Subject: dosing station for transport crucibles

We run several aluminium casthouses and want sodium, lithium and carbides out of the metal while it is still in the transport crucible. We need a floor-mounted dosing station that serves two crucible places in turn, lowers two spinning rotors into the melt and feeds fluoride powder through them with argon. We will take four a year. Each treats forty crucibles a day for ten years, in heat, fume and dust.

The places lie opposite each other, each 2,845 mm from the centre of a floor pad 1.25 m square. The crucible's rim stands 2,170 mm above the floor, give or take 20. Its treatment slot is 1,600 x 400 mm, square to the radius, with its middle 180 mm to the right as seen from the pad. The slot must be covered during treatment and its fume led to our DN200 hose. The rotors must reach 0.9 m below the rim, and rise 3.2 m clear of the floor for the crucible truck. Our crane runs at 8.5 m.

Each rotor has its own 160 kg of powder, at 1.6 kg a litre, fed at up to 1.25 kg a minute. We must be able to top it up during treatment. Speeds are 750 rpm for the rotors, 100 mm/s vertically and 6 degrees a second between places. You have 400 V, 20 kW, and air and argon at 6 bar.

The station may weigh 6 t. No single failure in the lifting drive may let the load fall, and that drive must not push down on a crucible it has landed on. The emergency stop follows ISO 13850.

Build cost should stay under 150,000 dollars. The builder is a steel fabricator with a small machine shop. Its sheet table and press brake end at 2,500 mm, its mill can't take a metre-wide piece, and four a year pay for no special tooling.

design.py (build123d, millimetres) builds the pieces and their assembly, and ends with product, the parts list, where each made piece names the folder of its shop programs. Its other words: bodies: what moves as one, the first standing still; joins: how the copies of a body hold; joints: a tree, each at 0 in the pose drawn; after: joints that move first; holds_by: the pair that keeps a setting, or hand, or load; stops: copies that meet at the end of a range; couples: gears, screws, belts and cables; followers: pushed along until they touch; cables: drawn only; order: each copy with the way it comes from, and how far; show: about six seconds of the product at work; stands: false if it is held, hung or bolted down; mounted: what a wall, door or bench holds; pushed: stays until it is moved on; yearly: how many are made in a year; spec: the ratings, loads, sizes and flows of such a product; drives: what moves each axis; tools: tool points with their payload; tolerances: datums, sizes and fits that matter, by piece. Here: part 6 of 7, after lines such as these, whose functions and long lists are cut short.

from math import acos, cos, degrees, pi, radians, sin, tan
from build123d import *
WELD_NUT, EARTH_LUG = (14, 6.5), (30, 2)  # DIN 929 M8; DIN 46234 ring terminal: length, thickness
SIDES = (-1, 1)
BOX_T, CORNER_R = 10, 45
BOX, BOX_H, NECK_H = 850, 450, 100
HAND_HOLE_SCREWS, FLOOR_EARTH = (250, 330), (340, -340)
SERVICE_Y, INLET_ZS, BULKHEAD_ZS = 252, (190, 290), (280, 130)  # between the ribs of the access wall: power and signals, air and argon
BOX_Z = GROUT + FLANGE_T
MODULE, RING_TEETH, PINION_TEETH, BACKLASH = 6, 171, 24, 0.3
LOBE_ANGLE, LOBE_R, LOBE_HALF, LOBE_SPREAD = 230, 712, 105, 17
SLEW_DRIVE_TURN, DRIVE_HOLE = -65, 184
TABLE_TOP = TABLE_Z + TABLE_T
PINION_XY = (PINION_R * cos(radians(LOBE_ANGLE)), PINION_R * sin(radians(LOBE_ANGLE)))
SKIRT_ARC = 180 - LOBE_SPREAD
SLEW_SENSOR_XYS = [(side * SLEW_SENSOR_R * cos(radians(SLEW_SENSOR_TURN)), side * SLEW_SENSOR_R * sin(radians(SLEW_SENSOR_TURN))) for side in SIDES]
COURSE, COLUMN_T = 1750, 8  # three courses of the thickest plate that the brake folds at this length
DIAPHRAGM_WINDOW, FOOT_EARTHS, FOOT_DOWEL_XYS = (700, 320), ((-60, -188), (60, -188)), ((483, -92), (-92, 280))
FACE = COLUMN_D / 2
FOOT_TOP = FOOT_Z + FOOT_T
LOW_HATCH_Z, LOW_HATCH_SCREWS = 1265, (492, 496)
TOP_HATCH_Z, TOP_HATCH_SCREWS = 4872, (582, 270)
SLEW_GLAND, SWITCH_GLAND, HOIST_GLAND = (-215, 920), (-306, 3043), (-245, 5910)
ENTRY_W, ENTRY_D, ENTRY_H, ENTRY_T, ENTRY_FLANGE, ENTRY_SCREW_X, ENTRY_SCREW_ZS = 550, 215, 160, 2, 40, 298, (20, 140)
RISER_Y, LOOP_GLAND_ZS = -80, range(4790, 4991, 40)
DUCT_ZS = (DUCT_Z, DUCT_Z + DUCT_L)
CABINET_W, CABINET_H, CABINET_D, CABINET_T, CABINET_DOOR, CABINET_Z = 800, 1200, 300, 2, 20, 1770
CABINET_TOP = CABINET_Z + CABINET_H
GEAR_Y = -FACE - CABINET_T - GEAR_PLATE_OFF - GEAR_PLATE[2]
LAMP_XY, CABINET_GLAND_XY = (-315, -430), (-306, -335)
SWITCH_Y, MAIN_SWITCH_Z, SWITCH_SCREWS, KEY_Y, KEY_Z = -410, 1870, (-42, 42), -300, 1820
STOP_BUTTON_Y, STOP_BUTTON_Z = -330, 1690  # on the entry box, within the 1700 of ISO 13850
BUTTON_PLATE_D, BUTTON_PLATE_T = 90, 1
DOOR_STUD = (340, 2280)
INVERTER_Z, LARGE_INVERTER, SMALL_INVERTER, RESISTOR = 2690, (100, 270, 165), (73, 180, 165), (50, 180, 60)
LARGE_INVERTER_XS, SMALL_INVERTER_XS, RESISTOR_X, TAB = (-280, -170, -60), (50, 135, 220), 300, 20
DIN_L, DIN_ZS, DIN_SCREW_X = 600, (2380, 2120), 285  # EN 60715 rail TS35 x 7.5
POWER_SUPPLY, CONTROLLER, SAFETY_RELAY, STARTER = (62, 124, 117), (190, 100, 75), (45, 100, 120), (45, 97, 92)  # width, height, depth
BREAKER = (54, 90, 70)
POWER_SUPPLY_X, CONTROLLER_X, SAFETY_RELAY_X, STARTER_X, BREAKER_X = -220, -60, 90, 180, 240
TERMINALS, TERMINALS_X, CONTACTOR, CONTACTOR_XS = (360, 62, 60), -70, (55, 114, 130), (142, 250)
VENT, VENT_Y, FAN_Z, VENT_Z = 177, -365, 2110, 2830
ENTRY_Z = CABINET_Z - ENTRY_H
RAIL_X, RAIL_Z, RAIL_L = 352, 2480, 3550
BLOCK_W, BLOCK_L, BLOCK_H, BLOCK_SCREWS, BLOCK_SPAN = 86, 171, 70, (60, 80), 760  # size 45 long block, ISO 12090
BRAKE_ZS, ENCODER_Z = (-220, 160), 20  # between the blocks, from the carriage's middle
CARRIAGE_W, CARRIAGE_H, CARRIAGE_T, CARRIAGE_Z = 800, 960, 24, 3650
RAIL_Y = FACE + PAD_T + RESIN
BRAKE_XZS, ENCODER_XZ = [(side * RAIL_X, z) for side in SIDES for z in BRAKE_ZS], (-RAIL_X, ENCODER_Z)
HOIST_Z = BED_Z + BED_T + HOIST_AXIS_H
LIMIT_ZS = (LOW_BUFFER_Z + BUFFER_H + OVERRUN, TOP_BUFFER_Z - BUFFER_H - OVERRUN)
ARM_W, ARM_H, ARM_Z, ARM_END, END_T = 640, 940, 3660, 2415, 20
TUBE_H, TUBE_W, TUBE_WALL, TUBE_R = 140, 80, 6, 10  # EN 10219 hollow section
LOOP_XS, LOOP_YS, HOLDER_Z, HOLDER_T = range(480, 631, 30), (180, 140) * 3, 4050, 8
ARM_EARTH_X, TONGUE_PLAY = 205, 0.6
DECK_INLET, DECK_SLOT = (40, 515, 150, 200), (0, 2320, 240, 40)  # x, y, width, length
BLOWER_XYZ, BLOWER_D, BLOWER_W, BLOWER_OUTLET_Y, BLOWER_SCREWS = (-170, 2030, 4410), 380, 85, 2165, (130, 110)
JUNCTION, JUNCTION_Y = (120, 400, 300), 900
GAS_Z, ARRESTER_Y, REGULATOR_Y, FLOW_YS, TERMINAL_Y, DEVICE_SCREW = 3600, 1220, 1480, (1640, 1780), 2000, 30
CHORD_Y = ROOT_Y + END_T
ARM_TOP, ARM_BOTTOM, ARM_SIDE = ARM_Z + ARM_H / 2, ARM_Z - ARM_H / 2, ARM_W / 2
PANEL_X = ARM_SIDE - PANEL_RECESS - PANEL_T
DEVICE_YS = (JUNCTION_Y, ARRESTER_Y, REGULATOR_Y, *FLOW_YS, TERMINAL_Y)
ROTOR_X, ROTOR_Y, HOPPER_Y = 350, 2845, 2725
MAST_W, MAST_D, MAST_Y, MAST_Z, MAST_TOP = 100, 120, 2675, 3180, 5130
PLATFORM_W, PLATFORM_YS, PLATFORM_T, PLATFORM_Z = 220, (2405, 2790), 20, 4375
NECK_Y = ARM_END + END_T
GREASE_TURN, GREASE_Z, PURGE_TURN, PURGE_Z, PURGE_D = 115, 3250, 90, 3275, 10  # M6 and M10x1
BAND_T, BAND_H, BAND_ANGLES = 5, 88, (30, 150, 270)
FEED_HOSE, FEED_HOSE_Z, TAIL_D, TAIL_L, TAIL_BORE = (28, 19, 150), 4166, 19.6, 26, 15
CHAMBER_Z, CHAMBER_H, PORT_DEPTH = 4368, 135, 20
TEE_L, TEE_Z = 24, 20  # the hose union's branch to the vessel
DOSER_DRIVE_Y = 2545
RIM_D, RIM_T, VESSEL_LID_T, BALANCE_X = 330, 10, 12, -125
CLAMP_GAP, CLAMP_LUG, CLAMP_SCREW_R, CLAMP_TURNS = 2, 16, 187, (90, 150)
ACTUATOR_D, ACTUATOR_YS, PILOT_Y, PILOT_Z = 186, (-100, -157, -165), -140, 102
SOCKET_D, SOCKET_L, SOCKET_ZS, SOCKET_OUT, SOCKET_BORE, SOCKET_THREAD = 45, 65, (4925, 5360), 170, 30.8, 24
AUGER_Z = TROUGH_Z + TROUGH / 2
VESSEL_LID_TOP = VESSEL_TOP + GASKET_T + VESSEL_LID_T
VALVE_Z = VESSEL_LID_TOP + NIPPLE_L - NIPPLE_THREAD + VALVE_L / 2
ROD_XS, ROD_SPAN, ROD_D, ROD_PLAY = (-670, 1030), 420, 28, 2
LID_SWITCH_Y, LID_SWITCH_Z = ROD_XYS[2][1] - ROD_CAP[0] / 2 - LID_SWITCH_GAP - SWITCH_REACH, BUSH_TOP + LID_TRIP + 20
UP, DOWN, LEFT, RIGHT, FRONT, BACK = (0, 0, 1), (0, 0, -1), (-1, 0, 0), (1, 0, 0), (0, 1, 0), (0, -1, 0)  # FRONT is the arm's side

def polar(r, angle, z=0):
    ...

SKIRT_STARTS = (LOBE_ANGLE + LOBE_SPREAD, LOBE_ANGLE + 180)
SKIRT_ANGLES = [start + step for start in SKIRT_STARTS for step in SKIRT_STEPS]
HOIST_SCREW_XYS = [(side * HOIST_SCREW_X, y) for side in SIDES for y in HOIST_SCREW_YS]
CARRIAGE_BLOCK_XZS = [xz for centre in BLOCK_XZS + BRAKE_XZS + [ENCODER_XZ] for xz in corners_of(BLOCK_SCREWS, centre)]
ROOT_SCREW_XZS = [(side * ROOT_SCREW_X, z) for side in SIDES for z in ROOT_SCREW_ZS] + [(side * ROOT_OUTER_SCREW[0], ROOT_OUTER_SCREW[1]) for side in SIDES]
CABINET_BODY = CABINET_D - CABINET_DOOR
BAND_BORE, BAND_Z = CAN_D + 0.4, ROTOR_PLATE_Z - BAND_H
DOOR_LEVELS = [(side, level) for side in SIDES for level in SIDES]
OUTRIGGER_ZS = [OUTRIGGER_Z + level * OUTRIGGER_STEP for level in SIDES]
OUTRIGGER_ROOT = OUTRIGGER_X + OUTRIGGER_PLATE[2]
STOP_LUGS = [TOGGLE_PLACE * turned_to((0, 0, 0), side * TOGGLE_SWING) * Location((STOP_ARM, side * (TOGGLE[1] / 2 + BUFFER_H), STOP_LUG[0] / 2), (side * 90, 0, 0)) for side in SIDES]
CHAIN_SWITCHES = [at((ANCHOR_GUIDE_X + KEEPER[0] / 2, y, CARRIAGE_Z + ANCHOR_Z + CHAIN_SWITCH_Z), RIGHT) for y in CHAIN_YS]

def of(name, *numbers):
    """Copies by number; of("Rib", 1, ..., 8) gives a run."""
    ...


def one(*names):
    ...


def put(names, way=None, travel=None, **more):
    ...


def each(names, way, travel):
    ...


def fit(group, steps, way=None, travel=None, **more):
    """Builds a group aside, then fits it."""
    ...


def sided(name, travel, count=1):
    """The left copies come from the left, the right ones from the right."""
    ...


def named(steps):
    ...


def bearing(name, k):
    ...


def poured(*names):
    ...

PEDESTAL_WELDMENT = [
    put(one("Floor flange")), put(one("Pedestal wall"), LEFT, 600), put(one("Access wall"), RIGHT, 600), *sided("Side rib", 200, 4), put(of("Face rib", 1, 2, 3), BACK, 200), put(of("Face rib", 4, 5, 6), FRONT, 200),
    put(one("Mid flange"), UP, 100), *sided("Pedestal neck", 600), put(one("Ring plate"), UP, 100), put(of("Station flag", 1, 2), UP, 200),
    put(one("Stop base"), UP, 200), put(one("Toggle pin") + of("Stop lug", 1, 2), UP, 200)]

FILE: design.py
PEDESTAL_STEPS = [
    *PEDESTAL_WELDMENT, *each(of("Levelling screw", 1, ..., 4), UP, 120),
    *[put([name], path=[[0, 0, 60], [-FLOOR_EARTH[0], -FLOOR_EARTH[1], 0], [0, 0, 900]]) for name in one("Earth lug", "Earth screw")],
    put(one("Supply socket", "Signal socket") + of("Bulkhead union", 1, 2), RIGHT, 300),
    *[put(of(part, first + k), path=[list(place.z_axis.direction * reach), [0, 0, 200]]) for part, first, reach in (("Buffer", 5, 38), ("Buffer nut", 1, -18)) for k, place in enumerate(STOP_LUGS)],
    put(one("Toggle"), UP, 200), put(of("Axle plate", 2), UP, 100), put(of("Axle screw", 2), UP, 100),
    put(one("Access cover"), RIGHT, 300), put(of("Access screw", 1, ..., 4), RIGHT, 300),
    put(of("Dowel", 1, 2), UP, 200), poured("Lower ring bed-1"), put(one("Ring gear", "Ring race"), UP, 200), put(of("Ring screw", 1, ..., 24), UP, 200)]
TABLE_STEPS = [put(of("Dowel", 3, 4), UP, 100), poured("Upper ring bed-1"), *fit("turntable", [put(one("Turntable")), put(one("Striker"), DOWN, 100)], UP, 100),
               put(of("Ring screw", 25, ..., 48), DOWN, 750), put(of("Slew switch", 1, 2), UP, 100), put(of("Dowel", 5, 6), UP, 100), poured("Foot bed-1")]
COLUMN_WELDMENT = [
    put(one("Foot plate")), put(one("Lower front"), FRONT, 600), *each(one("Middle front", "Upper front"), UP, 100), put(of("Diaphragm", 1, ..., 4), BACK, 600), put(of("Corner web", 1, ..., 8), BACK, 600),
    *each(one("Lower back", "Middle back", "Upper back"), BACK, 600),
    put(one("Column cap"), UP, 100), put(one("Hoist bed"), UP, 100), put(of("Top bracket", 1, 2), UP, 200),
    put(of("Rail pad", 1, 2), FRONT, 600), put(of("Buffer seat", 1, ..., 4), FRONT, 600), put(of("Low seat rib", 1, ..., 4) + of("Top seat rib", 1, ..., 4) + of("Idler post", 1, 2), FRONT, 600)]
COLUMN_INSIDE = [  # through the hatches
    *[put(of(part, k), path=[[0, 0, 30], [0, -y, 0], [0, 0, LOW_HATCH_Z - FOOT_TOP], [0, -700, 0]]) for part in ("Earth lug", "Earth screw") for k, (x, y) in enumerate(FOOT_EARTHS, 2)],
    *[put(of("Loop gland", k), path=[[-300, 0, 0], [0, 0, TOP_HATCH_Z - z], [0, -600, 0]]) for k, z in enumerate(LOOP_GLAND_ZS, 1)], put(one("Entry trim"), in_place="wound")]
SLEW_DRIVE_STEPS = [put(one("Slew gearmotor", "Slew shaft")), put(one("Pinion"), DOWN, 100), put(one("Pinion plate"), DOWN, 50), put(one("Pinion screw"), DOWN, 60)]
IDLER_STEPS = [
    put(one("Idler sprocket")), put(bearing("Idler bearing", 1), BACK, 50), put(of("Idler spacer", 1), FRONT, 100), put(bearing("Idler bearing", 2), FRONT, 50), put(one("Idler axle"), BACK, 150),
    put(one("Idler collar"), FRONT, 60), *fit("idler cover", [put(one("Idler plate")), put(one("Idler guard") + of("Jack lug", 1, 2), BACK, 50)], FRONT, 160),
    put(one("Axle plate"), FRONT, 60), put(one("Axle screw"), FRONT, 60)]
JACK_STEPS = [step for k in (1, 2) for step in fit(f"jack {k}", [put(of("Jack screw", k)), put(of("Jack nut", k), UP, 100)], DOWN, 200)]
CARRIAGE_STEPS = [
    put(one("Carriage")), put(one("Anchor ledge", "Anchor guide"), BACK, 50), put(of("Anchor screw", 1, ..., 4), FRONT, 70), put(of("Anchor dowel", 1, 2) + of("Dowel", 7, 8), FRONT, 70),
    *[step for k in (1, 2) for step in fit(f"anchor {k}", [put(of("Chain anchor", k)), put(of("Anchor rod", k), DOWN, 50), put(of("Rod lock nut", k), DOWN, 400)], UP, 800)],
    *[put(of(part, 1, 2), DOWN, 400) for part in ("Anchor spring", "Anchor nut", "Anchor lock nut")], put(of("Chain switch", 1, 2), RIGHT, 450)]
GEAR_STEPS = [
    put(one("Gear plate")), put(of("Mounting rail", 1, 2), BACK, 50), put(of("Device screw", 15, ..., 18), BACK, 50),
    put(one("Branch breaker", "Blower starter", "Safety relay", "Controller", "Power supply", "Terminal strip") + of("Contactor", 1, 2), BACK, 200),
    put(of("Large inverter", 1, 2, 3) + of("Small inverter", 1, 2, 3) + one("Braking resistor"), BACK, 200), put(of("Device screw", 1, ..., 14), BACK, 200)]
CABINET_STEPS = [
    *fit("entry box", [put(one("Entry box")), put(one("Entry floor"), DOWN, 50), put(one("Button plate"), RIGHT, 60), put(one("Stop button"), RIGHT, 60), put(one("Button nut"), path=[[-50, 0, 0], [0, 0, 150]])], BACK, 600),
    put(of("Cover screw", 9, ..., 12), BACK, 600),
    put(one("Cabinet"), BACK, 600), put(of("Cabinet washer", 1, ..., 4), BACK, 600), put(of("Cabinet screw", 1, ..., 4), BACK, 600),
    *fit("gear plate", GEAR_STEPS, BACK, 600), put(of("Gear plate screw", 1, ..., 4), BACK, 600),
    put(one("Main switch", "Key switch", "Filter fan", "Air filter"), RIGHT, 400), put(of("Switch screw", 1, 2), RIGHT, 400), put(one("Signal lamp") + of("Gland", 3), UP, 50), put(one("Cabinet door"), BACK, 300)]
COLUMN_STEPS = [
    *fit("column", [*COLUMN_WELDMENT, poured(*of("Rail bed", 1, 2)), put(of("Rail", 1, 2), FRONT, 600), put(of("Rail screw", 1, ..., 68), FRONT, 600), put(of("Lift switch", 1, 2), FRONT, 600)], UP, 200),
    *each(of("Foot washer", 1, ..., 16), UP, 50), *each(of("Foot screw", 1, ..., 16), UP, 100), put(of("Buffer", 1, 2), UP, 50), put(of("Buffer", 3, 4), DOWN, 50), *COLUMN_INSIDE,
    put(one("Lower hatch", "Upper hatch", "Name plate") + of("Gland", 1, 2) + one("Hoist gland"), BACK, 600), put(of("Cover screw", 1, ..., 8), BACK, 600),
    *fit("slew drive", SLEW_DRIVE_STEPS, UP, 300), *each(of("Slew drive screw", 1, ..., 4), UP, 40),
    *[put(of("Skirt", k + 1), polar(1, start + SKIRT_ARC / 2), 900) for k, start in enumerate(SKIRT_STARTS)],
    *fit("lobe cover", [put(one("Lobe skirt")), put(one("Lobe floor"), DOWN, 50)], polar(1, LOBE_ANGLE), 400),
    *[put(of("Skirt screw", k + 1), polar(1, angle), 400) for k, angle in enumerate(SKIRT_ANGLES + [LOBE_ANGLE] * 2)],
    put(of("Dowel", 11, 12), UP, 100), put(one("Hoist gearmotor", "Hoist shaft"), UP, 300),
    *[step for k, (x, y) in enumerate(HOIST_SCREW_XYS, 1)
      for step in fit(f"hoist screw {k}", [put(of("Hoist screw", k)), put(of("Hoist washer", k), DOWN, 120)], path=[[0, 0, 108], [x / 2, 0, 0], [0, 0, 700]])],
    put(one("Drive sprocket"), FRONT, 500), put(one("Sprocket plate"), FRONT, 500),
    put(one("Sprocket screw"), FRONT, 500), *fit("idler", IDLER_STEPS, FRONT, 600), put(of("Idler washer", 1, ..., 4), FRONT, 600), put(of("Idler screw", 1, ..., 4), FRONT, 600), *JACK_STEPS,
    *fit("lower duct", [put(of("Duct", 1)), put(of("Duct end", 1), DOWN, 50)], RIGHT, 400), *fit("upper duct", [put(of("Duct", 2)), put(of("Duct end", 2), UP, 50)], RIGHT, 400),
    put(of("Duct screw", 1, ..., 6), RIGHT, 400), *CABINET_STEPS]
GUIDE_STEPS = [*[put(names, DOWN, travel) for names, travel in ((of("Guide block", 2, 4), 1800), (of("Rail brake", 2, 4), 1600), (one("Rail encoder"), 1400), (of("Rail brake", 1, 3), 1200),
                                                               (of("Guide block", 1, 3), 1000))],
               *fit("carriage", CARRIAGE_STEPS, FRONT, 600), put(of("Block screw", 1, ..., len(CARRIAGE_BLOCK_XZS)), FRONT, 600), *sided("Cheek", 400), *sided("Cheek screw", 400, 4)]
CHAIN_STEPS = [put(of("Chain", 1, 2), in_place="wound"), *fit("hoist guard", [put(one("Hoist guard")), put(one("Guard front"), FRONT, 50)], UP, 600), put(of("Cover screw", 13, ..., 16), UP, 600)]
KEEPER_STEPS = [put(one("Chain keeper"), path=[[0, 0, 520], [0, 600, 0]]), put(of("Anchor screw", 5, 6), FRONT, 600), poured("Root bed-1")]
ARM_WELDMENT = [
    put(one("Root flange")), put(of("Chord", 1, ..., 4), FRONT, 100), *fit("floor", [put(one("Arm floor")), put(of("Weld nut", 1, ..., 6), UP, 30)], DOWN, 100),
    *fit("deck", [put(one("Deck")), put(of("Weld nut", 7, ..., 10), DOWN, 30)], UP, 100), *sided("Arm post", 200), put(one("Nose plate"), FRONT, 100),
    *sided("Panel strut", 100, 3), *sided("Outrigger pad", 100), *sided("Arm lug", 100), put(one("Cable carrier") + of("Pipe saddle", 1, 2), RIGHT, 700),
    put(one("Cable hood"), UP, 100), *sided("Hood end", 400), put(one("Fume pipe"), UP, 300), put(one("Pipe flange"), FRONT, 50)]
DOOR_STEPS = [
    put(one("Door panel")), put(one("Inner door", "Outer door"), LEFT, 50), *[put(of("Hinge pin", k) + of("Hinge leaf", k), LEFT, 50) for k in range(1, 5)],
    *[put(of("Latch", k) + of("Latch lever", k) + of("Latch grip", k), LEFT, 50) for k in range(1, 5)], put(of("Latch screw", 1, ..., 8), RIGHT, 50)]
GAS_STEPS = [put(one("Gas panel")), put(one("Junction box", "Arrester valve", "Gas regulator", "Valve terminal") + of("Flow controller", 1, 2), LEFT, 50), put(of("Gas panel screw", 1, ..., 12), RIGHT, 50)]
HEAD_WELDMENT = [
    put(one("Head flange")), put(of("Neck side", 1, 2), FRONT, 100), put(of("Neck end", 1, 2), FRONT, 300), put(of("Mast", 1, 2), FRONT, 200), put(one("Mast cap"), UP, 50),
    *sided("Mast gusset", 200), put(one("Rotor plate"), FRONT, 300), *sided("Rotor rib", 500), put(of("Can band", 1, 2), DOWN, 200), *sided("Cross beam", 500), *sided("Platform arm", 500),
    put(of("Platform", 1, 2), UP, 900), *sided("Hanger", 300), *sided("Platform gusset", 300), *sided("Conduit", 300), put(of("Rotor gusset", 1, 2), FRONT, 300), put(one("Rotor stiffener"), FRONT, 100)]
HEAD_COVERS = [put(of("Beam cover", 1, 2), FRONT, 400), put(of("Beam cover screw", 1, ..., 4), DOWN, 40), put(one("Hose plate"), BACK, 100), put(of("Hose plate screw", 1, ..., 6), BACK, 100)]


def rotor_steps(k):
    side = (SIDES[k - 1], 0, 0)
    spindle = [put(of("Spindle", k)), put(bearing("Spindle bearing", 2 * k - 1), UP, 250), put(bearing("Spindle bearing", 2 * k), UP, 250), put(of("Lock nut", k), UP, 200),
               put(bearing("Top bearing", k), UP, 150), put(of("Preload spring", k), UP, 150), put(of("Feed seal", k), UP, 100), put(of("Bearing housing", k), UP, 250),
               *fit(f"seal cap {k}", [put(of("Seal cap", k)), put(of("Spindle seal", k), UP, 50)], DOWN, 120), put(of("Seal cap screw", 4 * k - 3, ..., 4 * k), DOWN, 120),
               put(of("Lantern", k), UP, 100), put(of("Housing screw", 6 * k - 5, ..., 6 * k), UP, 100)]
    return [*fit(f"spindle {k}", spindle, path=[[0, 0, 340], [0, 500, 0]]), put(of("Rotor motor", k) + of("Motor shaft", k), path=[[0, 0, 82], [600 * side[0], 0, 0]]),
            put(of("Motor screw", 4 * k - 3, ..., 4 * k), DOWN, 350), put(of("Union rotor", k) + of("Union body", k), UP, 1400), put(of("Feed hose", k), UP, 1200),
            *each(of("Hose clip", 2 * k - 1, 2 * k), UP, 1200), put(of("Grease nipple", k), polar(1, GREASE_TURN), 200), put(of("Purge nozzle", k), polar(1, PURGE_TURN), 200),
            *fit(f"union guard {k}", [put(of("Union guard", k)), put(of("Guard side", k), RIGHT, 50)], FRONT, 400),
            put(of("Guard screw", 4 * k - 3, 4 * k - 2), LEFT, 30), put(of("Guard screw", 4 * k - 1, 4 * k), RIGHT, 30),
            put(of("Coupling", k), DOWN, 100), put(of("Heat can", k), DOWN, 400), *[put(of("Can screw", 3 * k - 2 + n), polar(1, angle), 14) for n, angle in enumerate(BAND_ANGLES)]]

def doser_steps(k):
    screw = [put(of("Bearing carrier", k)), put(bearing("Doser bearing", k), FRONT, 60), put(of("Seal spacer", k), FRONT, 60), put(of("Doser seal", k), FRONT, 30), put(of("Metering screw", k), FRONT, 100),
             put(of("Carrier gasket", k), FRONT, 260)]
    lid = [put(of("Vessel lid", k)), put(of("Valve nipple", 2 * k - 1), UP, 50), put(of("Nipple gasket", 2 * k - 1), UP, 50), put(of("Balance valve", k), UP, 50),
           put([f"{part}-{k}" for part in ("Lock valve", "Valve ball", "Valve actuator", "Actuator cap")], UP, 300), put(of("Actuator screw", 4 * k - 3, ..., 4 * k), BACK, 100), put(of("Pilot valve", k), UP, 50)]
    doser = [put(of("Trough", k)), put(of("Chamber", k), FRONT, 50), put(of("Doser base", k), DOWN, 100), put(of("Vessel", k), UP, 50), put(of("Vessel rim", k), UP, 50),
             put(of("Switch socket", 2 * k - 1), BACK, 200), *fit(f"screw {k}", screw, BACK, 450), put(of("Carrier screw", 4 * k - 3, ..., 4 * k), BACK, 250),
             put(of("Pipe fitting", k), DOWN, 50), put(of("Hose union", k), UP, 20), put(of("Vessel gasket", k), UP, 50), *fit(f"valve {k}", lid, UP, 50),
             *[put(of(part, 2 * k - 1 + n), polar(1, CLAMP_TURNS[k - 1] + 180 * n), 300) for part in ("Vessel clamp", "Clamp screw") for n in (0, 1)]]
    return [*fit(f"doser {k}", doser, path=[[0, 0, TAIL_L - 1], [700 * SIDES[k - 1], 0, 0]]), put(of("Doser washer", 4 * k - 3, ..., 4 * k), DOWN, 60), put(of("Doser screw", 2 * k - 1, 2 * k), DOWN, 60),
            put(of("Doser gearmotor", k) + of("Doser shaft", k), path=[[0, -40, 0], [0, 0, 30], [0, -400, 0]]), put(of("Doser drive screw", 2 * k - 1, 2 * k), DOWN, 60)]


def hopper_steps(k):
    hopper = [put(of("Hopper", k)), put(of("Valve nipple", 2 * k), DOWN, 50), put(of("Nipple gasket", 2 * k), DOWN, 50), put(of("Switch socket", 2 * k), BACK, 200)]
    return [*fit(f"hopper {k}", hopper, UP, 200), *[put(of("Level switch", n) + of("Switch head", n), BACK, 300) for n in (2 * k - 1, 2 * k)]]


def outrigger_steps(k, beam):
    side = (SIDES[k - 1], 0, 0)
    weldment = [put(of("Outrigger plate", k)), put(of(beam, 1, 2), side, 50), put(of("Upright", k), side, 50), put(of("Rod beam", k), side, 50), put(of("Beam cap", 2 * k - 1), BACK, 50),
                put(of("Beam cap", 2 * k), FRONT, 50), put(of("Rod bush", 2 * k - 1, 2 * k), UP, 500)]
    return [*fit(f"outrigger {k}", weldment, side, 600), put(of("Outrigger screw", 8 * k - 7, ..., 8 * k), path=[[60 * side[0], 0, 0], [0, -200, 0], [900 * side[0], 0, 0]])]


FUME_STEPS = [put(one("Fume elbow")), put(one("Fume riser"), DOWN, 50), put(one("Bell top"), DOWN, 50), put(one("Fume bell"), DOWN, 50), put(one("Elbow flange"), BACK, 50)]
ARM_STEPS = [
    *fit("arm", [*ARM_WELDMENT, put(of("Loop gland", 7, ..., 12), UP, 300), put(one("Inlet trim", "Slot trim"), in_place="wound"),
                 *[put(of(part, 4), path=[[0, 300, 0], [600, 0, 0]]) for part in ("Earth lug", "Earth screw")]], FRONT, 600),
    *[put(of("Root screw", k + 1), path=[[0, 80, 0], [-x, 0, 0], [0, 200, -z], [-600, 0, 0]]) for k, (x, z) in enumerate(ROOT_SCREW_XZS)],
    *fit("heat shield", [put(one("Heat shield")), put(of("Shield screw", 1, ..., 6), DOWN, 50), put(of("Shield spacer", 1, ..., 6), UP, 50)], DOWN, 100),
    *fit("doors", DOOR_STEPS, path=[[-40, 0, 0], [0, 14, 0], [-500, 0, 0]]),
    *[put(of(part, k), path=[[50, 0, 0], [0, 100 * side, 0], [1400, 0, 0]]) for part in ("Latch tongue", "Tongue washer", "Tongue screw") for k, (side, level) in enumerate(DOOR_LEVELS, 1)],
    *fit("gas panel", GAS_STEPS, path=[[40, 0, 0], [0, 14, 0], [0, 0, -60], [800, 0, 0]]), *sided("Panel screw", 50, 6),
    put(of("Dowel", 9, 10), FRONT, 100), *fit("head frame", HEAD_WELDMENT + HEAD_COVERS, FRONT, 400), put(of("Nose screw", 1, ..., 8), FRONT, 60), *rotor_steps(1), *rotor_steps(2), *doser_steps(1), *doser_steps(2),
    put(one("Valve brace"), FRONT, 400), put(of("Brace washer", 1, ..., 6), UP, 100), put(of("Brace screw", 1, ..., 6), UP, 100), *hopper_steps(1), *hopper_steps(2),
    put(one("Blower", "Blower motor"), UP, 300), put(of("Blower screw", 1, ..., 4), UP, 25),
    *fit("fume riser", FUME_STEPS, FRONT, 600), *each(of("Flange screw", 1, ..., 4), BACK, 60), *outrigger_steps(1, "Short outrigger"), *outrigger_steps(2, "Long outrigger"),
    put(one("Switch bracket"), UP, 300), put(one("Lid switch"), path=[[0, -35, 0], [300, 0, 0]])]
LID_WELDMENT = [put(one("Lid plate")), *sided("Lid rim", 1000), put(of("Lid collar", 1, 2) + of("Lid bar", 1, 2) + of("Lid lug", 1, ..., 5) + one("Fume stub"), UP, 100), put(of("Lining boss", 1, ..., 6), DOWN, 100)]
LID_STEPS = [
    *fit("lid", [*LID_WELDMENT, put(one("Lid lining"), DOWN, 100), put(of("Lining washer", 1, ..., 6), DOWN, 100), put(of("Lining screw", 1, ..., 6), DOWN, 100), put(one("Lid plug"), UP, 100),
                 put(of("Fork", 1, ..., 4), UP, 100), put(of("Fork nut", 1, ..., 4), UP, 100), put(of("Fork screw", 1, 3), BACK, 100), put(of("Fork screw", 2, 4), FRONT, 100),
                 put(of("Fork stud", 1, ..., 4), UP, 100),
                 *[step for k in range(1, 5) for step in fit(f"rod {k}", [put(of("Hanger rod", k)), put(of("Rod sleeve", k), DOWN, 450)], UP, 100)], put(of("Rod stud", 1, ..., 4), UP, 100)], DOWN, 950),
    put(of("Rod stop", 1, ..., 4), UP, 150), put(of("Rod nut", 1, ..., 4), UP, 100)]
INJECTOR_STEPS = [step for k in (1, 2) for step in fit(f"injector {k}", [put(of("Rotor shaft", k)), put(of("Rotor head", k), DOWN, 100), put(of("Shaft gasket", k), UP, 100)], DOWN, 300)]
ORDER = [*fit("pedestal", PEDESTAL_STEPS + TABLE_STEPS), *COLUMN_STEPS, *GUIDE_STEPS, *CHAIN_STEPS, *KEEPER_STEPS, *ARM_STEPS, *LID_STEPS, *INJECTOR_STEPS]

# ================================================================ bodies and joins
TURNING = {
    "pinion": one("Slew shaft", "Pinion", "Pinion plate", "Pinion screw"),
    "sprocket": one("Hoist shaft", "Drive sprocket", "Sprocket plate", "Sprocket screw"),
    "idler": one("Idler sprocket") + of("Idler bearing outer", 1, 2),
    "toggle": one("Toggle"),
    **{f"anchor {k}": [f"{part}-{k}" for part in ("Chain anchor", "Anchor rod", "Rod lock nut", "Anchor spring", "Anchor nut", "Anchor lock nut")] for k in (1, 2)},
    "lid": named(LID_STEPS),
    **{f"rotor {k}": [f"{part}-{k}" for part in ("Spindle", "Lock nut", "Top bearing inner", "Feed seal", "Motor shaft", "Union rotor", "Coupling", "Rotor shaft", "Shaft gasket", "Rotor head")]
       + of("Spindle bearing inner", 2 * k - 1, 2 * k) for k in (1, 2)},
    **{f"screw {k}": [f"{part}-{k}" for part in ("Metering screw", "Doser bearing inner", "Doser shaft")] for k in (1, 2)},
    **{f"ball {k}": of("Valve ball", k) for k in (1, 2)},
    **{f"door {k}": one(leaf) + of("Hinge leaf", 2 * k - 1, 2 * k) + of("Latch", 2 * k - 1, 2 * k) + of("Latch screw", 4 * k - 3, ..., 4 * k) for k, leaf in ((1, "Inner door"), (2, "Outer door"))},
    **{f"latch {k}": [f"{part}-{k}" for part in ("Latch lever", "Latch grip", "Latch tongue", "Tongue washer", "Tongue screw")] for k in range(1, 5)}}
BODIES = {body: [name for name in names if not any(name in part for part in TURNING.values())] for body, names in (
    ("base", [name for name in named(PEDESTAL_STEPS) if name != "Ring race-1"]), ("column", one("Ring race") + named(TABLE_STEPS + COLUMN_STEPS + CHAIN_STEPS)), ("arm", named(GUIDE_STEPS + KEEPER_STEPS + ARM_STEPS)))} | TURNING


def joined(how, firsts, seconds):
    """Each of the first with each of the second."""
    return [[a, b, how] for a in firsts for b in seconds]


def paired(how, firsts, seconds):
    """The first copies, shared out in turn among the second."""
    return [[a, seconds[k * len(seconds) // len(firsts)], how] for k, a in enumerate(firsts)]


def two(name):
    return of(name, 1, 2)


def four(name):
    return of(name, 1, ..., 4)


BACKS, FRONTS = one("Lower back", "Middle back", "Upper back"), one("Lower front", "Middle front", "Upper front")
WALLS = one("Pedestal wall", "Access wall")
JOINS = [  # MAG fillet and butt welds on the frames, TIG on sheet and stainless steel
    *joined("weld", WALLS + of("Side rib", 1, ..., 8) + of("Face rib", 1, ..., 6), one("Floor flange", "Mid flange")), *paired("weld", of("Side rib", 1, ..., 8), WALLS),
    *paired("weld", of("Face rib", 1, 4, 3, 6), WALLS), [*WALLS, "weld"], [*two("Pedestal neck"), "weld"],
    *joined("weld", two("Pedestal neck"), one("Mid flange", "Ring plate")), *joined("weld", two("Station flag") + one("Stop base"), one("Ring plate")),
    *joined("weld", two("Stop lug") + one("Toggle pin"), one("Stop base")), ["Striker-1", "Turntable-1", "weld"], *joined("weld", two("Jack lug"), one("Idler plate")),
    *paired("press", of("Dowel", 1, ..., 12), one("Ring plate", "Ring race", "Turntable", "Carriage", "Nose plate", "Hoist bed")), *paired("glue", two("Rail bed"), two("Rail pad")),
    *paired("glue", one("Lower ring bed", "Upper ring bed", "Foot bed", "Root bed"), one("Ring plate", "Turntable", "Turntable", "Carriage")),
    *paired("weld", BACKS, FRONTS), *[[a, b, "weld"] for half in (BACKS, FRONTS) for a, b in zip(half, half[1:])], *joined("weld", [BACKS[0], FRONTS[0]], one("Foot plate")),
    *joined("weld", [BACKS[2], FRONTS[2]] + one("Hoist bed") + two("Top bracket"), one("Column cap")), *paired("weld", [half[k] for k in (0, 1, 1, 2) for half in (BACKS, FRONTS)], four("Diaphragm")),
    *[join for holders in (FRONTS[1:], four("Diaphragm")) for join in paired("weld", of("Corner web", 1, ..., 8), holders)], *paired("weld", of("Corner web", 1, ..., 6), of("Diaphragm", 2, 3, 4)),
    *joined("weld", two("Rail pad"), FRONTS[1:]), *paired("weld", four("Buffer seat"), FRONTS[::2]), *joined("weld", two("Idler post"), FRONTS[:1]),
    *[join for holders in (four("Buffer seat"), FRONTS[::2]) for join in paired("weld", four("Low seat rib") + four("Top seat rib"), holders)],
    ["Idler guard-1", "Idler plate-1", "weld"], ["Lobe floor-1", "Lobe skirt-1", "weld"], *joined("press", two("Anchor dowel"), one("Carriage")),
    *joined("weld", one("Arm floor"), of("Weld nut", 1, ..., 6)), *joined("weld", one("Deck"), of("Weld nut", 7, ..., 10)),
    ["Name plate-1", "Upper back-1", "glue"], ["Entry floor-1", "Entry box-1", "weld"], *paired("weld", two("Duct end"), two("Duct")), ["Guard front-1", "Hoist guard-1", "weld"],
    *joined("snap", one("Power supply", "Controller", "Safety relay", "Blower starter", "Branch breaker"), of("Mounting rail", 1)), *joined("snap", two("Contactor") + one("Terminal strip"), of("Mounting rail", 2)),
    *joined("snap", one("Filter fan", "Air filter"), one("Cabinet")), *joined("press", two("Idler bearing outer"), one("Idler sprocket")),
    *joined("weld", four("Chord"), one("Root flange", "Nose plate")), *joined("weld", of("Chord", 1, 2), one("Arm floor")), *joined("weld", of("Chord", 3, 4), one("Deck", "Cable hood")),
    *[join for k in (1, 2) for join in joined("weld", of("Arm post", k) + of("Panel strut", 3 * k - 2, ..., 3 * k), of("Chord", k, k + 2))],
    *paired("weld", two("Outrigger pad"), two("Arm post")), *paired("weld", two("Arm lug"), of("Chord", 3, 4)), *joined("weld", one("Cable carrier") + two("Pipe saddle"), of("Chord", 4)),
    *joined("weld", two("Hood end"), one("Cable hood")), *joined("weld", two("Pipe saddle") + one("Pipe flange"), one("Fume pipe")), *joined("weld", one("Fume riser", "Elbow flange"), one("Fume elbow")),
    *joined("weld", four("Hinge pin"), one("Door panel")), *paired("weld", four("Hinge leaf"), one("Inner door", "Outer door")),
    *joined("weld", two("Neck side"), one("Head flange") + two("Neck end")), *paired("weld", two("Neck side"), two("Mast")), *joined("weld", two("Mast"), one("Mast cap", "Rotor plate")),
    *[join for part in ("Mast gusset", "Rotor rib", "Cross beam") for join in paired("weld", two(part), two("Mast"))], *joined("weld", two("Rotor rib") + two("Can band"), one("Rotor plate")),
    *joined("weld", two("Rotor gusset"), one("Rotor plate", "Rotor stiffener")), *paired("weld", two("Rotor gusset"), two("Mast")), ["Rotor stiffener-1", "Rotor plate-1", "weld"],
    *[join for part in ("Platform", "Cross beam") for join in paired("weld", two("Platform gusset"), two(part))], *paired("weld", two("Conduit"), two("Hanger")),
    ["Switch bracket-1", "Rod beam-2", "weld"], *joined("weld", one("Fume bell", "Fume riser"), one("Bell top")),
    *paired("weld", two("Guard side"), two("Union guard")), *paired("weld", two("Platform arm"), two("Neck side")), *paired("weld", two("Platform arm"), two("Platform")), *[join for part in ("Platform", "Hanger") for join in paired("weld", two(part), two("Cross beam"))],
    *paired("press", four("Spindle bearing inner"), two("Spindle")), *paired("press", two("Top bearing inner"), two("Spindle")),
    *paired("press", two("Spindle seal"), two("Seal cap")), *paired("press", two("Feed seal"), two("Spindle")),  # the O-ring is sprung into its groove
    *[join for part in ("Union body", "Pipe fitting") for join in paired("press", two("Feed hose"), two(part))], *paired("clamp", four("Hose clip"), two("Feed hose")),
    *[join for part in ("Chamber", "Doser base", "Vessel") for join in paired("weld", two(part), two("Trough"))], *paired("weld", two("Vessel rim"), two("Vessel")),
    *paired("glue", two("Vessel gasket"), two("Vessel rim")),  # with silicone, so that it stays when the lid is lifted
    *paired("weld", of("Switch socket", 1, 3), two("Vessel")), *paired("weld", of("Switch socket", 2, 4), two("Hopper")),
    *paired("weld", of("Valve nipple", 1, 3), two("Vessel lid")), *paired("weld", of("Valve nipple", 2, 4), two("Hopper")),
    *[join for part in ("Vessel rim", "Vessel lid") for join in paired("clamp", four("Vessel clamp"), two(part))],
    *[join for part in ("Doser bearing outer", "Doser seal") for join in paired("press", two(part), two("Bearing carrier"))], *paired("press", two("Doser bearing inner"), two("Metering screw")),
    *[join for part in ("Outrigger plate", "Upright") for join in paired("weld", two("Short outrigger") + two("Long outrigger"), two(part))], *paired("weld", two("Upright"), two("Rod beam")),
    *[join for part in ("Beam cap", "Rod bush") for join in paired("weld", four(part), two("Rod beam"))],
    *joined("weld", two("Lid rim") + two("Lid collar") + two("Lid bar") + of("Lid lug", 1, ..., 5) + one("Fume stub") + of("Lining boss", 1, ..., 6), one("Lid plate")),
    *paired("weld", four("Rod sleeve"), four("Hanger rod")), [*two("Lid rim"), "weld"], ["Lid plug-1", "Lid plate-1", "rests"]]


# ================================================================ cables and hoses
BLACK, LIGHT, CYAN, HOSE, GREEN = "black rubber", "grey rubber", "#58c4e8 plastic", "#2f7fe0 plastic", "#7fb82a plastic"
to = dict  # a corner of a run: the coordinates that change


def laid(body, radius, start, *moves):
    """Points and directions along straight runs, with a bend at each corner."""
    corners = [dict(zip("xyz", start))]
    for move in moves:
        corners.append(corners[-1] | move)
    line = [Vector(*corner.values()) for corner in corners]
    runs = [b - a for a, b in zip(line, line[1:])]
    room = [run.length * (0.95 if k in (0, len(runs) - 1) else 0.49) for k, run in enumerate(runs)]
    marks = [(line[0], runs[0])]
    for k, (before, after) in enumerate(zip(runs, runs[1:])):
        cut = min(radius * tan(radians(before.get_angle(after)) / 2), room[k], room[k + 1])
        marks += [(line[k + 1] - before.normalized() * cut, before), (line[k + 1] + after.normalized() * cut, after)]
    return [[body, [round(v, 2) for v in point], [round(v, 4) for v in way.normalized()]] for point, way in marks + [(line[-1], runs[-1])]]


def cable(d, finish, *legs, bend=3.5):
    """Each leg is a body, a start and its corners; bend is the radius in diameters."""
    return {"d": d, "finish": finish, "through": [mark for body, *run in legs for mark in laid(body, bend * d, *run)]}


def link(d, body, start, end, z, finish=BLACK):
    """From one terminal up or down to the level z, across, and on to another."""
    return cable(d, finish, (body, start, to(z=z), to(x=end[0], y=end[1]), to(z=end[2])))


ENTRY_MID, POWER_Y, SIGNAL_Y = ENTRY_Z + ENTRY_H / 2, GEAR_Y - 150, GEAR_Y - 25
STRIP_LOW, STRIP_TOP, JOG_ZS = DIN_ZS[1] - TERMINALS[1] / 2, DIN_ZS[1] + TERMINALS[1] / 2, (1880, 2050)
LARGE_OUT, SMALL_OUT = (INVERTER_Z - size[1] / 2 - 10 for size in (LARGE_INVERTER, SMALL_INVERTER))
TWIST_ZS, FAN_ZS, LOOP_LOW, HOOD_Z, ROTOR_RUN_Z = (380, 1360), (1900, 2400), 3400, ARM_TOP + 35, 3520
DEVICE_X, JUNCTION_X = PANEL_X - 35, PANEL_X - JUNCTION[0] / 2


def from_terminal(x, y, z, lane):
    """Down through the cabinet's floor, and in its lane through the entry window."""
    return ("column", (x, y, z), *([to(z=JOG_ZS[1]), to(x=lane, z=JOG_ZS[0])] if x != lane else []), to(z=ENTRY_MID))


def through_ring(x, y, z, centre):
    """From the pedestal's wall to the slew axis, where it hangs free to twist."""
    return ("base", (x, y, z), to(x=x - 80), to(x=centre[0], y=centre[1]), to(z=TWIST_ZS[0]))


def up_column(k, z):
    """On to riser k, out through its gland and down into the loop, which has slack for the whole lift."""
    return (to(x=320 - 30 * k, y=RISER_Y, z=z), to(z=LOOP_GLAND_ZS[k]), to(x=LOOP_XS[k]), to(z=LOOP_LOW), to(y=LOOP_YS[k]), to(z=LOOP_LOW + 130))


def into_arm(k, z):
    """Up through the carrier, under the hood and down through the deck."""
    return ("arm", (LOOP_XS[k], LOOP_YS[k], HOLDER_Z - 40), to(z=HOOD_Z), to(y=DECK_INLET[1] + 30 * (k - 2.5)), to(x=20 * k - 10), to(z=z))


def to_head(n, start, x):
    """From a device on the gas panel, each at a level of its own, to the deck slot and up the back of the head flange."""
    return ("arm", start, to(z=JUNCTION[2] / 2 + GAS_Z + 60 + 12 * n), to(x=x), to(y=DECK_SLOT[1]), to(z=ARM_TOP + 40), to(y=ARM_END - 15, z=ARM_TOP + 70))


def up_mast(n, start, side, row, outer):
    """Over the neck and up between the masts, in three rows."""
    return (*to_head(n, start, side * (74 - 32 * row + 16 * outer)), to(z=PLATFORM_Z + 14 + 13 * row), to(y=NECK_Y + 40), to(x=side * (6.5 + 12 * outer), y=MAST_Y - 50), to(y=MAST_Y + 90 - 28 * row))


def on_junction(n):
    return (JUNCTION_X, JUNCTION_Y + 35 * (n - 4), GAS_Z + JUNCTION[2] / 2)


def head_lines(k, side):
    """What goes to one doser: argon to its chamber and on to its vessel, air and current to its valve, two level switches and the motor."""
    x, n, flow, head_y = side * ROTOR_X, 4 * k, (DEVICE_X, FLOW_YS[k], GAS_Z + 65), HOPPER_Y - SOCKET_OUT - 85
    pilot_y, pilot_z, balance = HOPPER_Y + PILOT_Y - 12, VALVE_Z + PILOT_Z + 78, (x + BALANCE_X, VESSEL_LID_TOP + 220)
    round_hopper = [to(x=x + 110, y=HOPPER_Y + 125), to(x=balance[0])] if side < 0 else []
    return [
        cable(10, HOSE, (*up_mast(9 + 3 * k, (DEVICE_X, flow[1] - 12, flow[2]), side, 0, 1), to(z=CHAMBER_Z + CHAMBER_H + 75), to(y=ROTOR_Y + 70), to(x=x), to(y=ROTOR_Y), to(z=CHAMBER_Z + CHAMBER_H + 30)), bend=3.2),
        cable(8, HOSE, ("arm", (x - side * TEE_L, ROTOR_Y, CHAMBER_Z + CHAMBER_H + TEE_Z), to(x=side * 6.5), to(y=MAST_Y + 90), to(z=pilot_z - 10), *round_hopper,
                        to(x=balance[0], y=HOPPER_Y), to(z=balance[1]))),
        cable(8, HOSE, (*up_mast(11 + 3 * k, (DEVICE_X, TERMINAL_Y + 50 * k, GAS_Z + 55), side, 1, 0), to(z=pilot_z + 5), to(x=side * 200, y=pilot_y, z=pilot_z), to(x=x - side * 68))),
        cable(6, HOSE, (*up_mast(n, on_junction(n), side, 1, 1), to(z=MAST_TOP + 50), to(x=x - side * 50, y=pilot_y + 12, z=pilot_z - 40), to(x=x - side * 12))),
        cable(5, LIGHT, (*up_mast(n + 1, on_junction(n + 1), side, 2, 0), to(z=MAST_TOP + 30), to(y=head_y + 100), to(x=x, y=head_y, z=SOCKET_ZS[1] - 90), to(z=SOCKET_ZS[1] - 42))),
        cable(5, LIGHT, (*up_mast(n + 2, on_junction(n + 2), side, 2, 1), to(z=SOCKET_ZS[0] - 80), to(y=head_y + 100), to(x=x, y=head_y), to(z=SOCKET_ZS[0] - 42))),
        cable(9, LIGHT, (*to_head(n + 3, on_junction(n + 3), side * 106), to(z=PLATFORM_Z + 14), to(y=DOSER_DRIVE_Y + 30), to(z=AUGER_Z + 141), to(x=x + 170), to(y=DOSER_DRIVE_Y - 20)))]


WALL_X = BOX / 2 - BOX_T
SUPPLY = cable(22, BLACK, through_ring(WALL_X + 15, SERVICE_Y, INLET_ZS[0], (0, -15)),
               ("column", (0, -15, TWIST_ZS[1]), to(z=TWIST_ZS[1] + 45), to(x=180, y=-60, z=ENTRY_MID - 160), to(z=ENTRY_MID), to(y=SWITCH_Y + 10), to(z=MAIN_SWITCH_Z), to(x=CABINET_W / 2 - 75)))
SIGNALS = cable(12, LIGHT, through_ring(WALL_X + 15, SERVICE_Y, INLET_ZS[1], (25, 35)),
                ("column", (25, 35, TWIST_ZS[1]), to(z=ENTRY_MID + 28), to(x=-55, y=-120), to(y=SIGNAL_Y), to(z=STRIP_LOW)))
HOIST = cable(22, CYAN, (*from_terminal(LARGE_INVERTER_XS[0], POWER_Y, LARGE_OUT, -200), to(y=20), to(z=FAN_ZS[0]), to(x=HOIST_GLAND[0], z=FAN_ZS[1]), to(z=HOIST_GLAND[1]), to(y=-FACE - 115),
                         to(z=HOIST_Z - 110), to(x=-165, y=-560, z=HOIST_Z - 90), to(y=-655)), bend=3.6)
SLEW = cable(12, BLACK, (*from_terminal(SMALL_INVERTER_XS[0], POWER_Y, SMALL_OUT, SMALL_INVERTER_XS[0]), to(y=-150), to(z=TWIST_ZS[1]), to(x=SLEW_GLAND[0], z=SLEW_GLAND[1] + 110), to(z=SLEW_GLAND[1]),
                         to(y=-FACE - 130), to(z=TABLE_TOP + 410), to(x=PINION_XY[0] + 85 * sin(radians(-SLEW_DRIVE_TURN)), y=PINION_XY[1] + 85 * cos(radians(SLEW_DRIVE_TURN)))))
ROTORS = [cable(16, BLACK, (*from_terminal(LARGE_INVERTER_XS[2 - k], POWER_Y, LARGE_OUT, -60 - 40 * k), to(y=RISER_Y), to(z=FAN_ZS[0]), *up_column(k, FAN_ZS[1])),
                (*into_arm(k, ROTOR_RUN_Z), to(y=ROTOR_Y + 160), to(x=side * (ROTOR_X + 145)), to(y=ROTOR_Y + 72)), bend=3.2) for k, side in enumerate(SIDES)]
MULTICORE, CONTROL = (cable(d, LIGHT, (*from_terminal(x, SIGNAL_Y, STRIP_LOW, x), to(y=RISER_Y), to(z=FAN_ZS[0]), *up_column(k, FAN_ZS[1])),
                            (*into_arm(k, GAS_Z - 230), to(y=y), to(x=JUNCTION_X - 25), to(z=GAS_Z - JUNCTION[2] / 2)), bend=3.2) for k, d, x, y in ((2, 16, -135, JUNCTION_Y), (3, 12, -170, JUNCTION_Y - 100)))
AIR, ARGON = (cable(12, HOSE, through_ring(WALL_X + 2, -SERVICE_Y, inlet, centre), ("column", (*centre, TWIST_ZS[1]), to(z=FAN_ZS[0]), *up_column(k, FAN_ZS[1] + 130)), (*into_arm(k, GAS_Z - 180), to(y=y), to(x=DEVICE_X - 20), to(z=z)))
              for k, inlet, centre, y, z in ((4, BULKHEAD_ZS[0], (45, -5), TERMINAL_Y, GAS_Z - 55), (5, BULKHEAD_ZS[1], (-20, 25), REGULATOR_Y - 15, GAS_Z - 85)))
SWITCHES = [
    *[cable(5, BLACK, (*from_terminal(lane, SIGNAL_Y, STRIP_LOW, lane), to(y=-110), to(z=ENTRY_MID - 60), to(x=x, y=y, z=TWIST_ZS[1] - 200), to(z=TABLE_TOP + 25))) for lane, (x, y) in zip((-30, 20), SLEW_SENSOR_XYS)],
    cable(5, BLACK, (*from_terminal(5, SIGNAL_Y, STRIP_LOW, 5), to(y=120), to(z=LIMIT_ZS[0]), to(x=0, y=165), to(y=FACE - COLUMN_T - 25))),
    cable(8, CYAN, ("column", (0, FACE - COLUMN_T - 25, LIMIT_ZS[1]), to(y=110), to(z=DUCT_ZS[1]), to(x=SWITCH_GLAND[0], z=SWITCH_GLAND[1] + 200), to(z=SWITCH_GLAND[1]), to(y=CABINET_GLAND_XY[1]),
                    to(z=CABINET_TOP - 50), to(x=-355, z=CABINET_TOP - 110), to(z=STRIP_TOP + 60), to(x=-235, y=SIGNAL_Y), to(z=STRIP_TOP)))]
BRAKE_PORT_X, BRAKE_PORT_Y, BRAKE_PORT_ZS = RAIL_X - BLOCK_W / 2 + 1, RAIL_Y + 49, [CARRIAGE_Z + z + 100 for z in BRAKE_ZS]
ARM_LINES = [
    *head_lines(0, -1), *head_lines(1, 1),
    cable(8, LIGHT, (*to_head(8, on_junction(8), 0)[:-1], to(y=BLOWER_XYZ[1] + 100), to(x=30, y=BLOWER_XYZ[1]), to(z=BLOWER_XYZ[2] - 67))),
    link(6, "arm", (DEVICE_X + 15, TERMINAL_Y - 60, GAS_Z - 55), (DEVICE_X + 15, ARRESTER_Y, GAS_Z - 55), GAS_Z - 155, HOSE),
    cable(6, HOSE, ("arm", (DEVICE_X, ARRESTER_Y, GAS_Z + 55), to(z=GAS_Z + 190), to(x=135), to(y=BRAKE_PORT_Y), to(z=BRAKE_PORT_ZS[1]), to(x=BRAKE_PORT_X))),
    cable(6, HOSE, ("arm", (DEVICE_X, ARRESTER_Y + 20, GAS_Z + 55), to(z=GAS_Z + 100), to(x=-140), to(y=CHORD_Y + 90), to(z=CARRIAGE_Z - 295), to(y=BRAKE_PORT_Y), to(x=-200), to(z=BRAKE_PORT_ZS[0]),
                    to(x=-BRAKE_PORT_X))),
    *[cable(6, HOSE, ("arm", (side * (RAIL_X - BLOCK_W / 2), RAIL_Y + 30, CARRIAGE_Z + BRAKE_ZS[0]), to(x=side * 270), to(z=CARRIAGE_Z + BRAKE_ZS[1]), to(x=side * (RAIL_X - BLOCK_W / 2)))) for side in SIDES],
    *[cable(6, LIGHT, ("arm", (DEVICE_X, TERMINAL_Y + 75 + 15 * side, GAS_Z - 55), to(z=ROTOR_RUN_Z - 50 - 6 * side), to(x=10 * side), to(y=ROTOR_Y + 215), to(x=side * ROTOR_X), to(z=PURGE_Z),
                       to(y=ROTOR_Y + BAND_BORE / 2 + BAND_T + 18))) for side in SIDES],
    *[cable(5, BLACK, ("arm", tuple((place * Location((0, 0, 35))).position), to(x=75 - 15 * k), to(y=JUNCTION_Y - 280 - 20 * k), to(z=GAS_Z + 60 + 20 * k), to(x=JUNCTION_X), to(y=JUNCTION_Y - JUNCTION[1] / 2)))
      for k, place in enumerate(CHAIN_SWITCHES)],
    cable(6, BLACK, ("arm", (ENCODER_XZ[0] + BLOCK_W / 2 - 10, RAIL_Y + 52, CARRIAGE_Z + ENCODER_Z - 75), to(z=CARRIAGE_Z + ENCODER_Z - 100), to(x=-140), to(z=CARRIAGE_Z - 270), to(y=CHORD_Y + 50),
                     to(x=JUNCTION_X + 20), to(y=JUNCTION_Y - 150), to(z=GAS_Z - JUNCTION[2] / 2))),
    cable(5, BLACK, (*to_head(15, on_junction(9), 95)[:-3], to(y=DECK_SLOT[1] - 11), to(z=ARM_TOP + 20), to(x=OUTRIGGER_ROOT + 40), to(z=OUTRIGGER_ZS[1] + TUBE_H / 2 + 20), to(x=ROD_XS[1]),
                     to(y=LID_SWITCH_Y - 90), to(z=LID_SWITCH_Z), to(y=LID_SWITCH_Y - 35))),
    *[link(8, "arm", (DEVICE_X + 20 * k, REGULATOR_Y + 15, GAS_Z - 85), (DEVICE_X + 20 * k, y, GAS_Z - 65), GAS_Z - 125, HOSE) for k, y in enumerate(FLOW_YS)],
    *[cable(5, LIGHT, ("arm", (PANEL_X - JUNCTION[0] - 6, JUNCTION_Y + 150, GAS_Z + 15 * k - 30), to(x=140), to(y=y), to(x=PANEL_X - depth - 6))) for k, (y, depth) in enumerate(zip(DEVICE_YS[1:], (70, 80, 70, 70, 75)))]]
WIRE_Y, UPPER_TOP, LOWER_TOP = GEAR_Y - 40, DIN_ZS[0] + 50, DIN_ZS[1] + CONTACTOR[1] / 2
INVERTER_TOPS = [(x, INVERTER_Z + size[1] / 2) for size, xs in ((LARGE_INVERTER, LARGE_INVERTER_XS), (SMALL_INVERTER, SMALL_INVERTER_XS)) for x in xs]
BUS_Z = INVERTER_TOPS[0][1] + 60
INVERTER_FEET, CONTROL_Y, CONTROL_PORT = [(x, 2 * INVERTER_Z - z) for x, z in INVERTER_TOPS], GEAR_Y - 100, 20  # each inverter's control terminals lie left and right of its middle
CABINET_WIRES = [
    link(16, "column", (CABINET_W / 2 - 40, SWITCH_Y, MAIN_SWITCH_Z + 32), (80, SIGNAL_Y, STRIP_LOW), MAIN_SWITCH_Z + 90),
    link(16, "column", (35, WIRE_Y - 5, STRIP_LOW), (CONTACTOR_XS[0], WIRE_Y - 5, DIN_ZS[1] - CONTACTOR[1] / 2), STRIP_LOW - 80),
    link(16, "column", (CONTACTOR_XS[0], WIRE_Y, LOWER_TOP), (CONTACTOR_XS[1], WIRE_Y, LOWER_TOP), LOWER_TOP + 58),
    cable(16, BLACK, ("column", (CONTACTOR_XS[1], GEAR_Y - 65, DIN_ZS[1] - CONTACTOR[1] / 2), to(z=STRIP_LOW - 100), to(x=-378), to(z=BUS_Z), to(x=LARGE_INVERTER_XS[0] + 15), to(z=INVERTER_TOPS[0][1]))),

    cable(8, BLACK, ("column", (CONTACTOR_XS[1], WIRE_Y, DIN_ZS[1] - CONTACTOR[1] / 2), to(z=STRIP_LOW - 60), to(x=315), to(z=LOWER_TOP + 80), to(x=BREAKER_X, y=WIRE_Y), to(z=DIN_ZS[0] - BREAKER[1] / 2))),
    link(8, "column", (BREAKER_X + 15, WIRE_Y, DIN_ZS[0] + BREAKER[1] / 2), (SMALL_INVERTER_XS[2], GEAR_Y - 75, SMALL_OUT + 10), UPPER_TOP + 95),
    *[link(16 if k < 2 else 10, "column", (x, GEAR_Y - 90 - 30 * (k % 2), z), (next_x, GEAR_Y - 90 - 30 * (k % 2), next_z), BUS_Z) for k, ((x, z), (next_x, next_z)) in enumerate(zip(INVERTER_TOPS, INVERTER_TOPS[1:])) if k != 2],
    link(8, "column", (LARGE_INVERTER_XS[0] + 25, GEAR_Y - 20, INVERTER_TOPS[0][1]), (RESISTOR_X, GEAR_Y - 20, INVERTER_Z + RESISTOR[1] / 2), BUS_Z + 20),
    *[cable(8, BLACK, ("column", (x, POWER_Y, SMALL_OUT), to(z=STRIP_TOP + 60 + 45 * k), to(x=25 - 25 * k, y=SIGNAL_Y), to(z=STRIP_TOP))) for k, x in enumerate(SMALL_INVERTER_XS[1:])],
    link(6, "column", (BREAKER_X - 10, SIGNAL_Y, DIN_ZS[0] + BREAKER[1] / 2), (STARTER_X, SIGNAL_Y, DIN_ZS[0] + STARTER[1] / 2), UPPER_TOP + 30),
    *[link(d, "column", (x, SIGNAL_Y, DIN_ZS[0] - size[1] / 2), (lane, SIGNAL_Y, STRIP_TOP), z) for d, x, size, lane, z in (
        (6, STARTER_X, STARTER, -30, 2305), (6, POWER_SUPPLY_X, POWER_SUPPLY, -170, 2260), (10, CONTROLLER_X, CONTROLLER, -140, 2260))],
    link(4, "column", (SAFETY_RELAY_X, GEAR_Y - 50, DIN_ZS[0] - 50), (CONTACTOR_XS[0] - 15, GEAR_Y - 75, LOWER_TOP), LOWER_TOP + 20, HOSE),
    link(4, "column", (SAFETY_RELAY_X + 15, GEAR_Y - 70, DIN_ZS[0] - 50), (CONTACTOR_XS[1] - 15, GEAR_Y - 75, LOWER_TOP), LOWER_TOP + 40, HOSE),
    link(4, "column", (POWER_SUPPLY_X, WIRE_Y, DIN_ZS[0] + POWER_SUPPLY[1] / 2), (CONTROLLER_X - 70, WIRE_Y, UPPER_TOP), UPPER_TOP + 35, HOSE),
    link(4, "column", (CONTROLLER_X + 70, WIRE_Y, UPPER_TOP), (SAFETY_RELAY_X, WIRE_Y, UPPER_TOP), UPPER_TOP + 35, HOSE),
    link(4, "column", (CONTROLLER_X - 30, WIRE_Y, UPPER_TOP), (LARGE_INVERTER_XS[2] + 20, WIRE_Y, LARGE_OUT + 10), UPPER_TOP + 60, HOSE),
    link(4, "column", (SAFETY_RELAY_X - 10, GEAR_Y - 60, UPPER_TOP), (SMALL_INVERTER_XS[0], CONTROL_Y, SMALL_OUT + 10), UPPER_TOP + 70, HOSE),
    *[link(6, "column", (x + CONTROL_PORT, CONTROL_Y, z), (next_x - CONTROL_PORT, CONTROL_Y, next_z), LARGE_OUT - 20, HOSE) for (x, z), (next_x, next_z) in zip(INVERTER_FEET, INVERTER_FEET[1:])],
    link(5, "column", (-210, SIGNAL_Y, STRIP_TOP), (LARGE_INVERTER_XS[0] - CONTROL_PORT, CONTROL_Y, LARGE_OUT + 10), STRIP_TOP + 110, HOSE),
    cable(4, HOSE, ("column", (ENTRY_W / 2 + BUTTON_PLATE_T - 40, STOP_BUTTON_Y, STOP_BUTTON_Z), to(x=210), to(z=KEY_Z), to(x=330), to(z=UPPER_TOP + 50), to(x=SAFETY_RELAY_X), to(z=UPPER_TOP))),
    cable(4, HOSE, ("column", (CABINET_W / 2 - 40, KEY_Y, KEY_Z), to(x=322), to(y=GEAR_Y - 70), to(z=UPPER_TOP + 60), to(x=SAFETY_RELAY_X + 10), to(z=UPPER_TOP))),
    cable(4, HOSE, ("column", (CABINET_W / 2 - 60, VENT_Y, FAN_Z), to(x=280), to(y=GEAR_Y - 160), to(z=STRIP_TOP + 30), to(x=100), to(y=WIRE_Y), to(z=STRIP_TOP - 10))),
    cable(4, HOSE, ("column", (*LAMP_XY, CABINET_TOP - 10), to(z=UPPER_TOP + 60), to(x=-230), to(x=CONTROLLER_X - 55, y=GEAR_Y - 20), to(z=UPPER_TOP)))]
LUG_END, LUG_AXIS = EARTH_LUG[0], 4
EARTH_WIRES = [
    cable(6, GREEN, ("base", (FLOOR_EARTH[0] - LUG_END, FLOOR_EARTH[1], BOX_Z + LUG_AXIS), to(x=FLOOR_EARTH[0] - 70), to(z=BOX_Z + 90), to(x=25, y=-40, z=BOX_Z + 130), to(z=TWIST_ZS[0])),
          ("column", (25, -40, TWIST_ZS[1]), to(z=TWIST_ZS[1] + 30), to(x=130, y=FOOT_EARTHS[1][1]), to(z=FOOT_TOP + LUG_AXIS), to(x=FOOT_EARTHS[1][0] + LUG_END))),
    cable(6, GREEN, (*from_terminal(-80, SIGNAL_Y, STRIP_LOW, -80), to(y=FOOT_EARTHS[0][1]), to(z=TWIST_ZS[1]), to(x=-130, z=TWIST_ZS[1] - 100), to(z=FOOT_TOP + LUG_AXIS), to(x=FOOT_EARTHS[0][0] - LUG_END))),
    cable(6, GREEN, ("column", (85, SIGNAL_Y, STRIP_TOP), to(z=DOOR_STUD[1]), to(y=GEAR_Y - 190), to(x=DOOR_STUD[0]), to(y=-FACE - CABINET_BODY))),
    cable(6, GREEN, ("arm", (ARM_EARTH_X + LUG_END, CHORD_Y + LUG_AXIS, ARM_Z), to(x=ARM_EARTH_X + 65), to(y=JUNCTION_Y - JUNCTION[1] / 2)))]
CABLES = [SUPPLY, SIGNALS, HOIST, SLEW, *ROTORS, MULTICORE, CONTROL, AIR, ARGON, *SWITCHES, *ARM_LINES, *CABINET_WIRES, *EARTH_WIRES]

# ================================================================ the product
SLEW_RATIO = RING_TEETH / PINION_TEETH
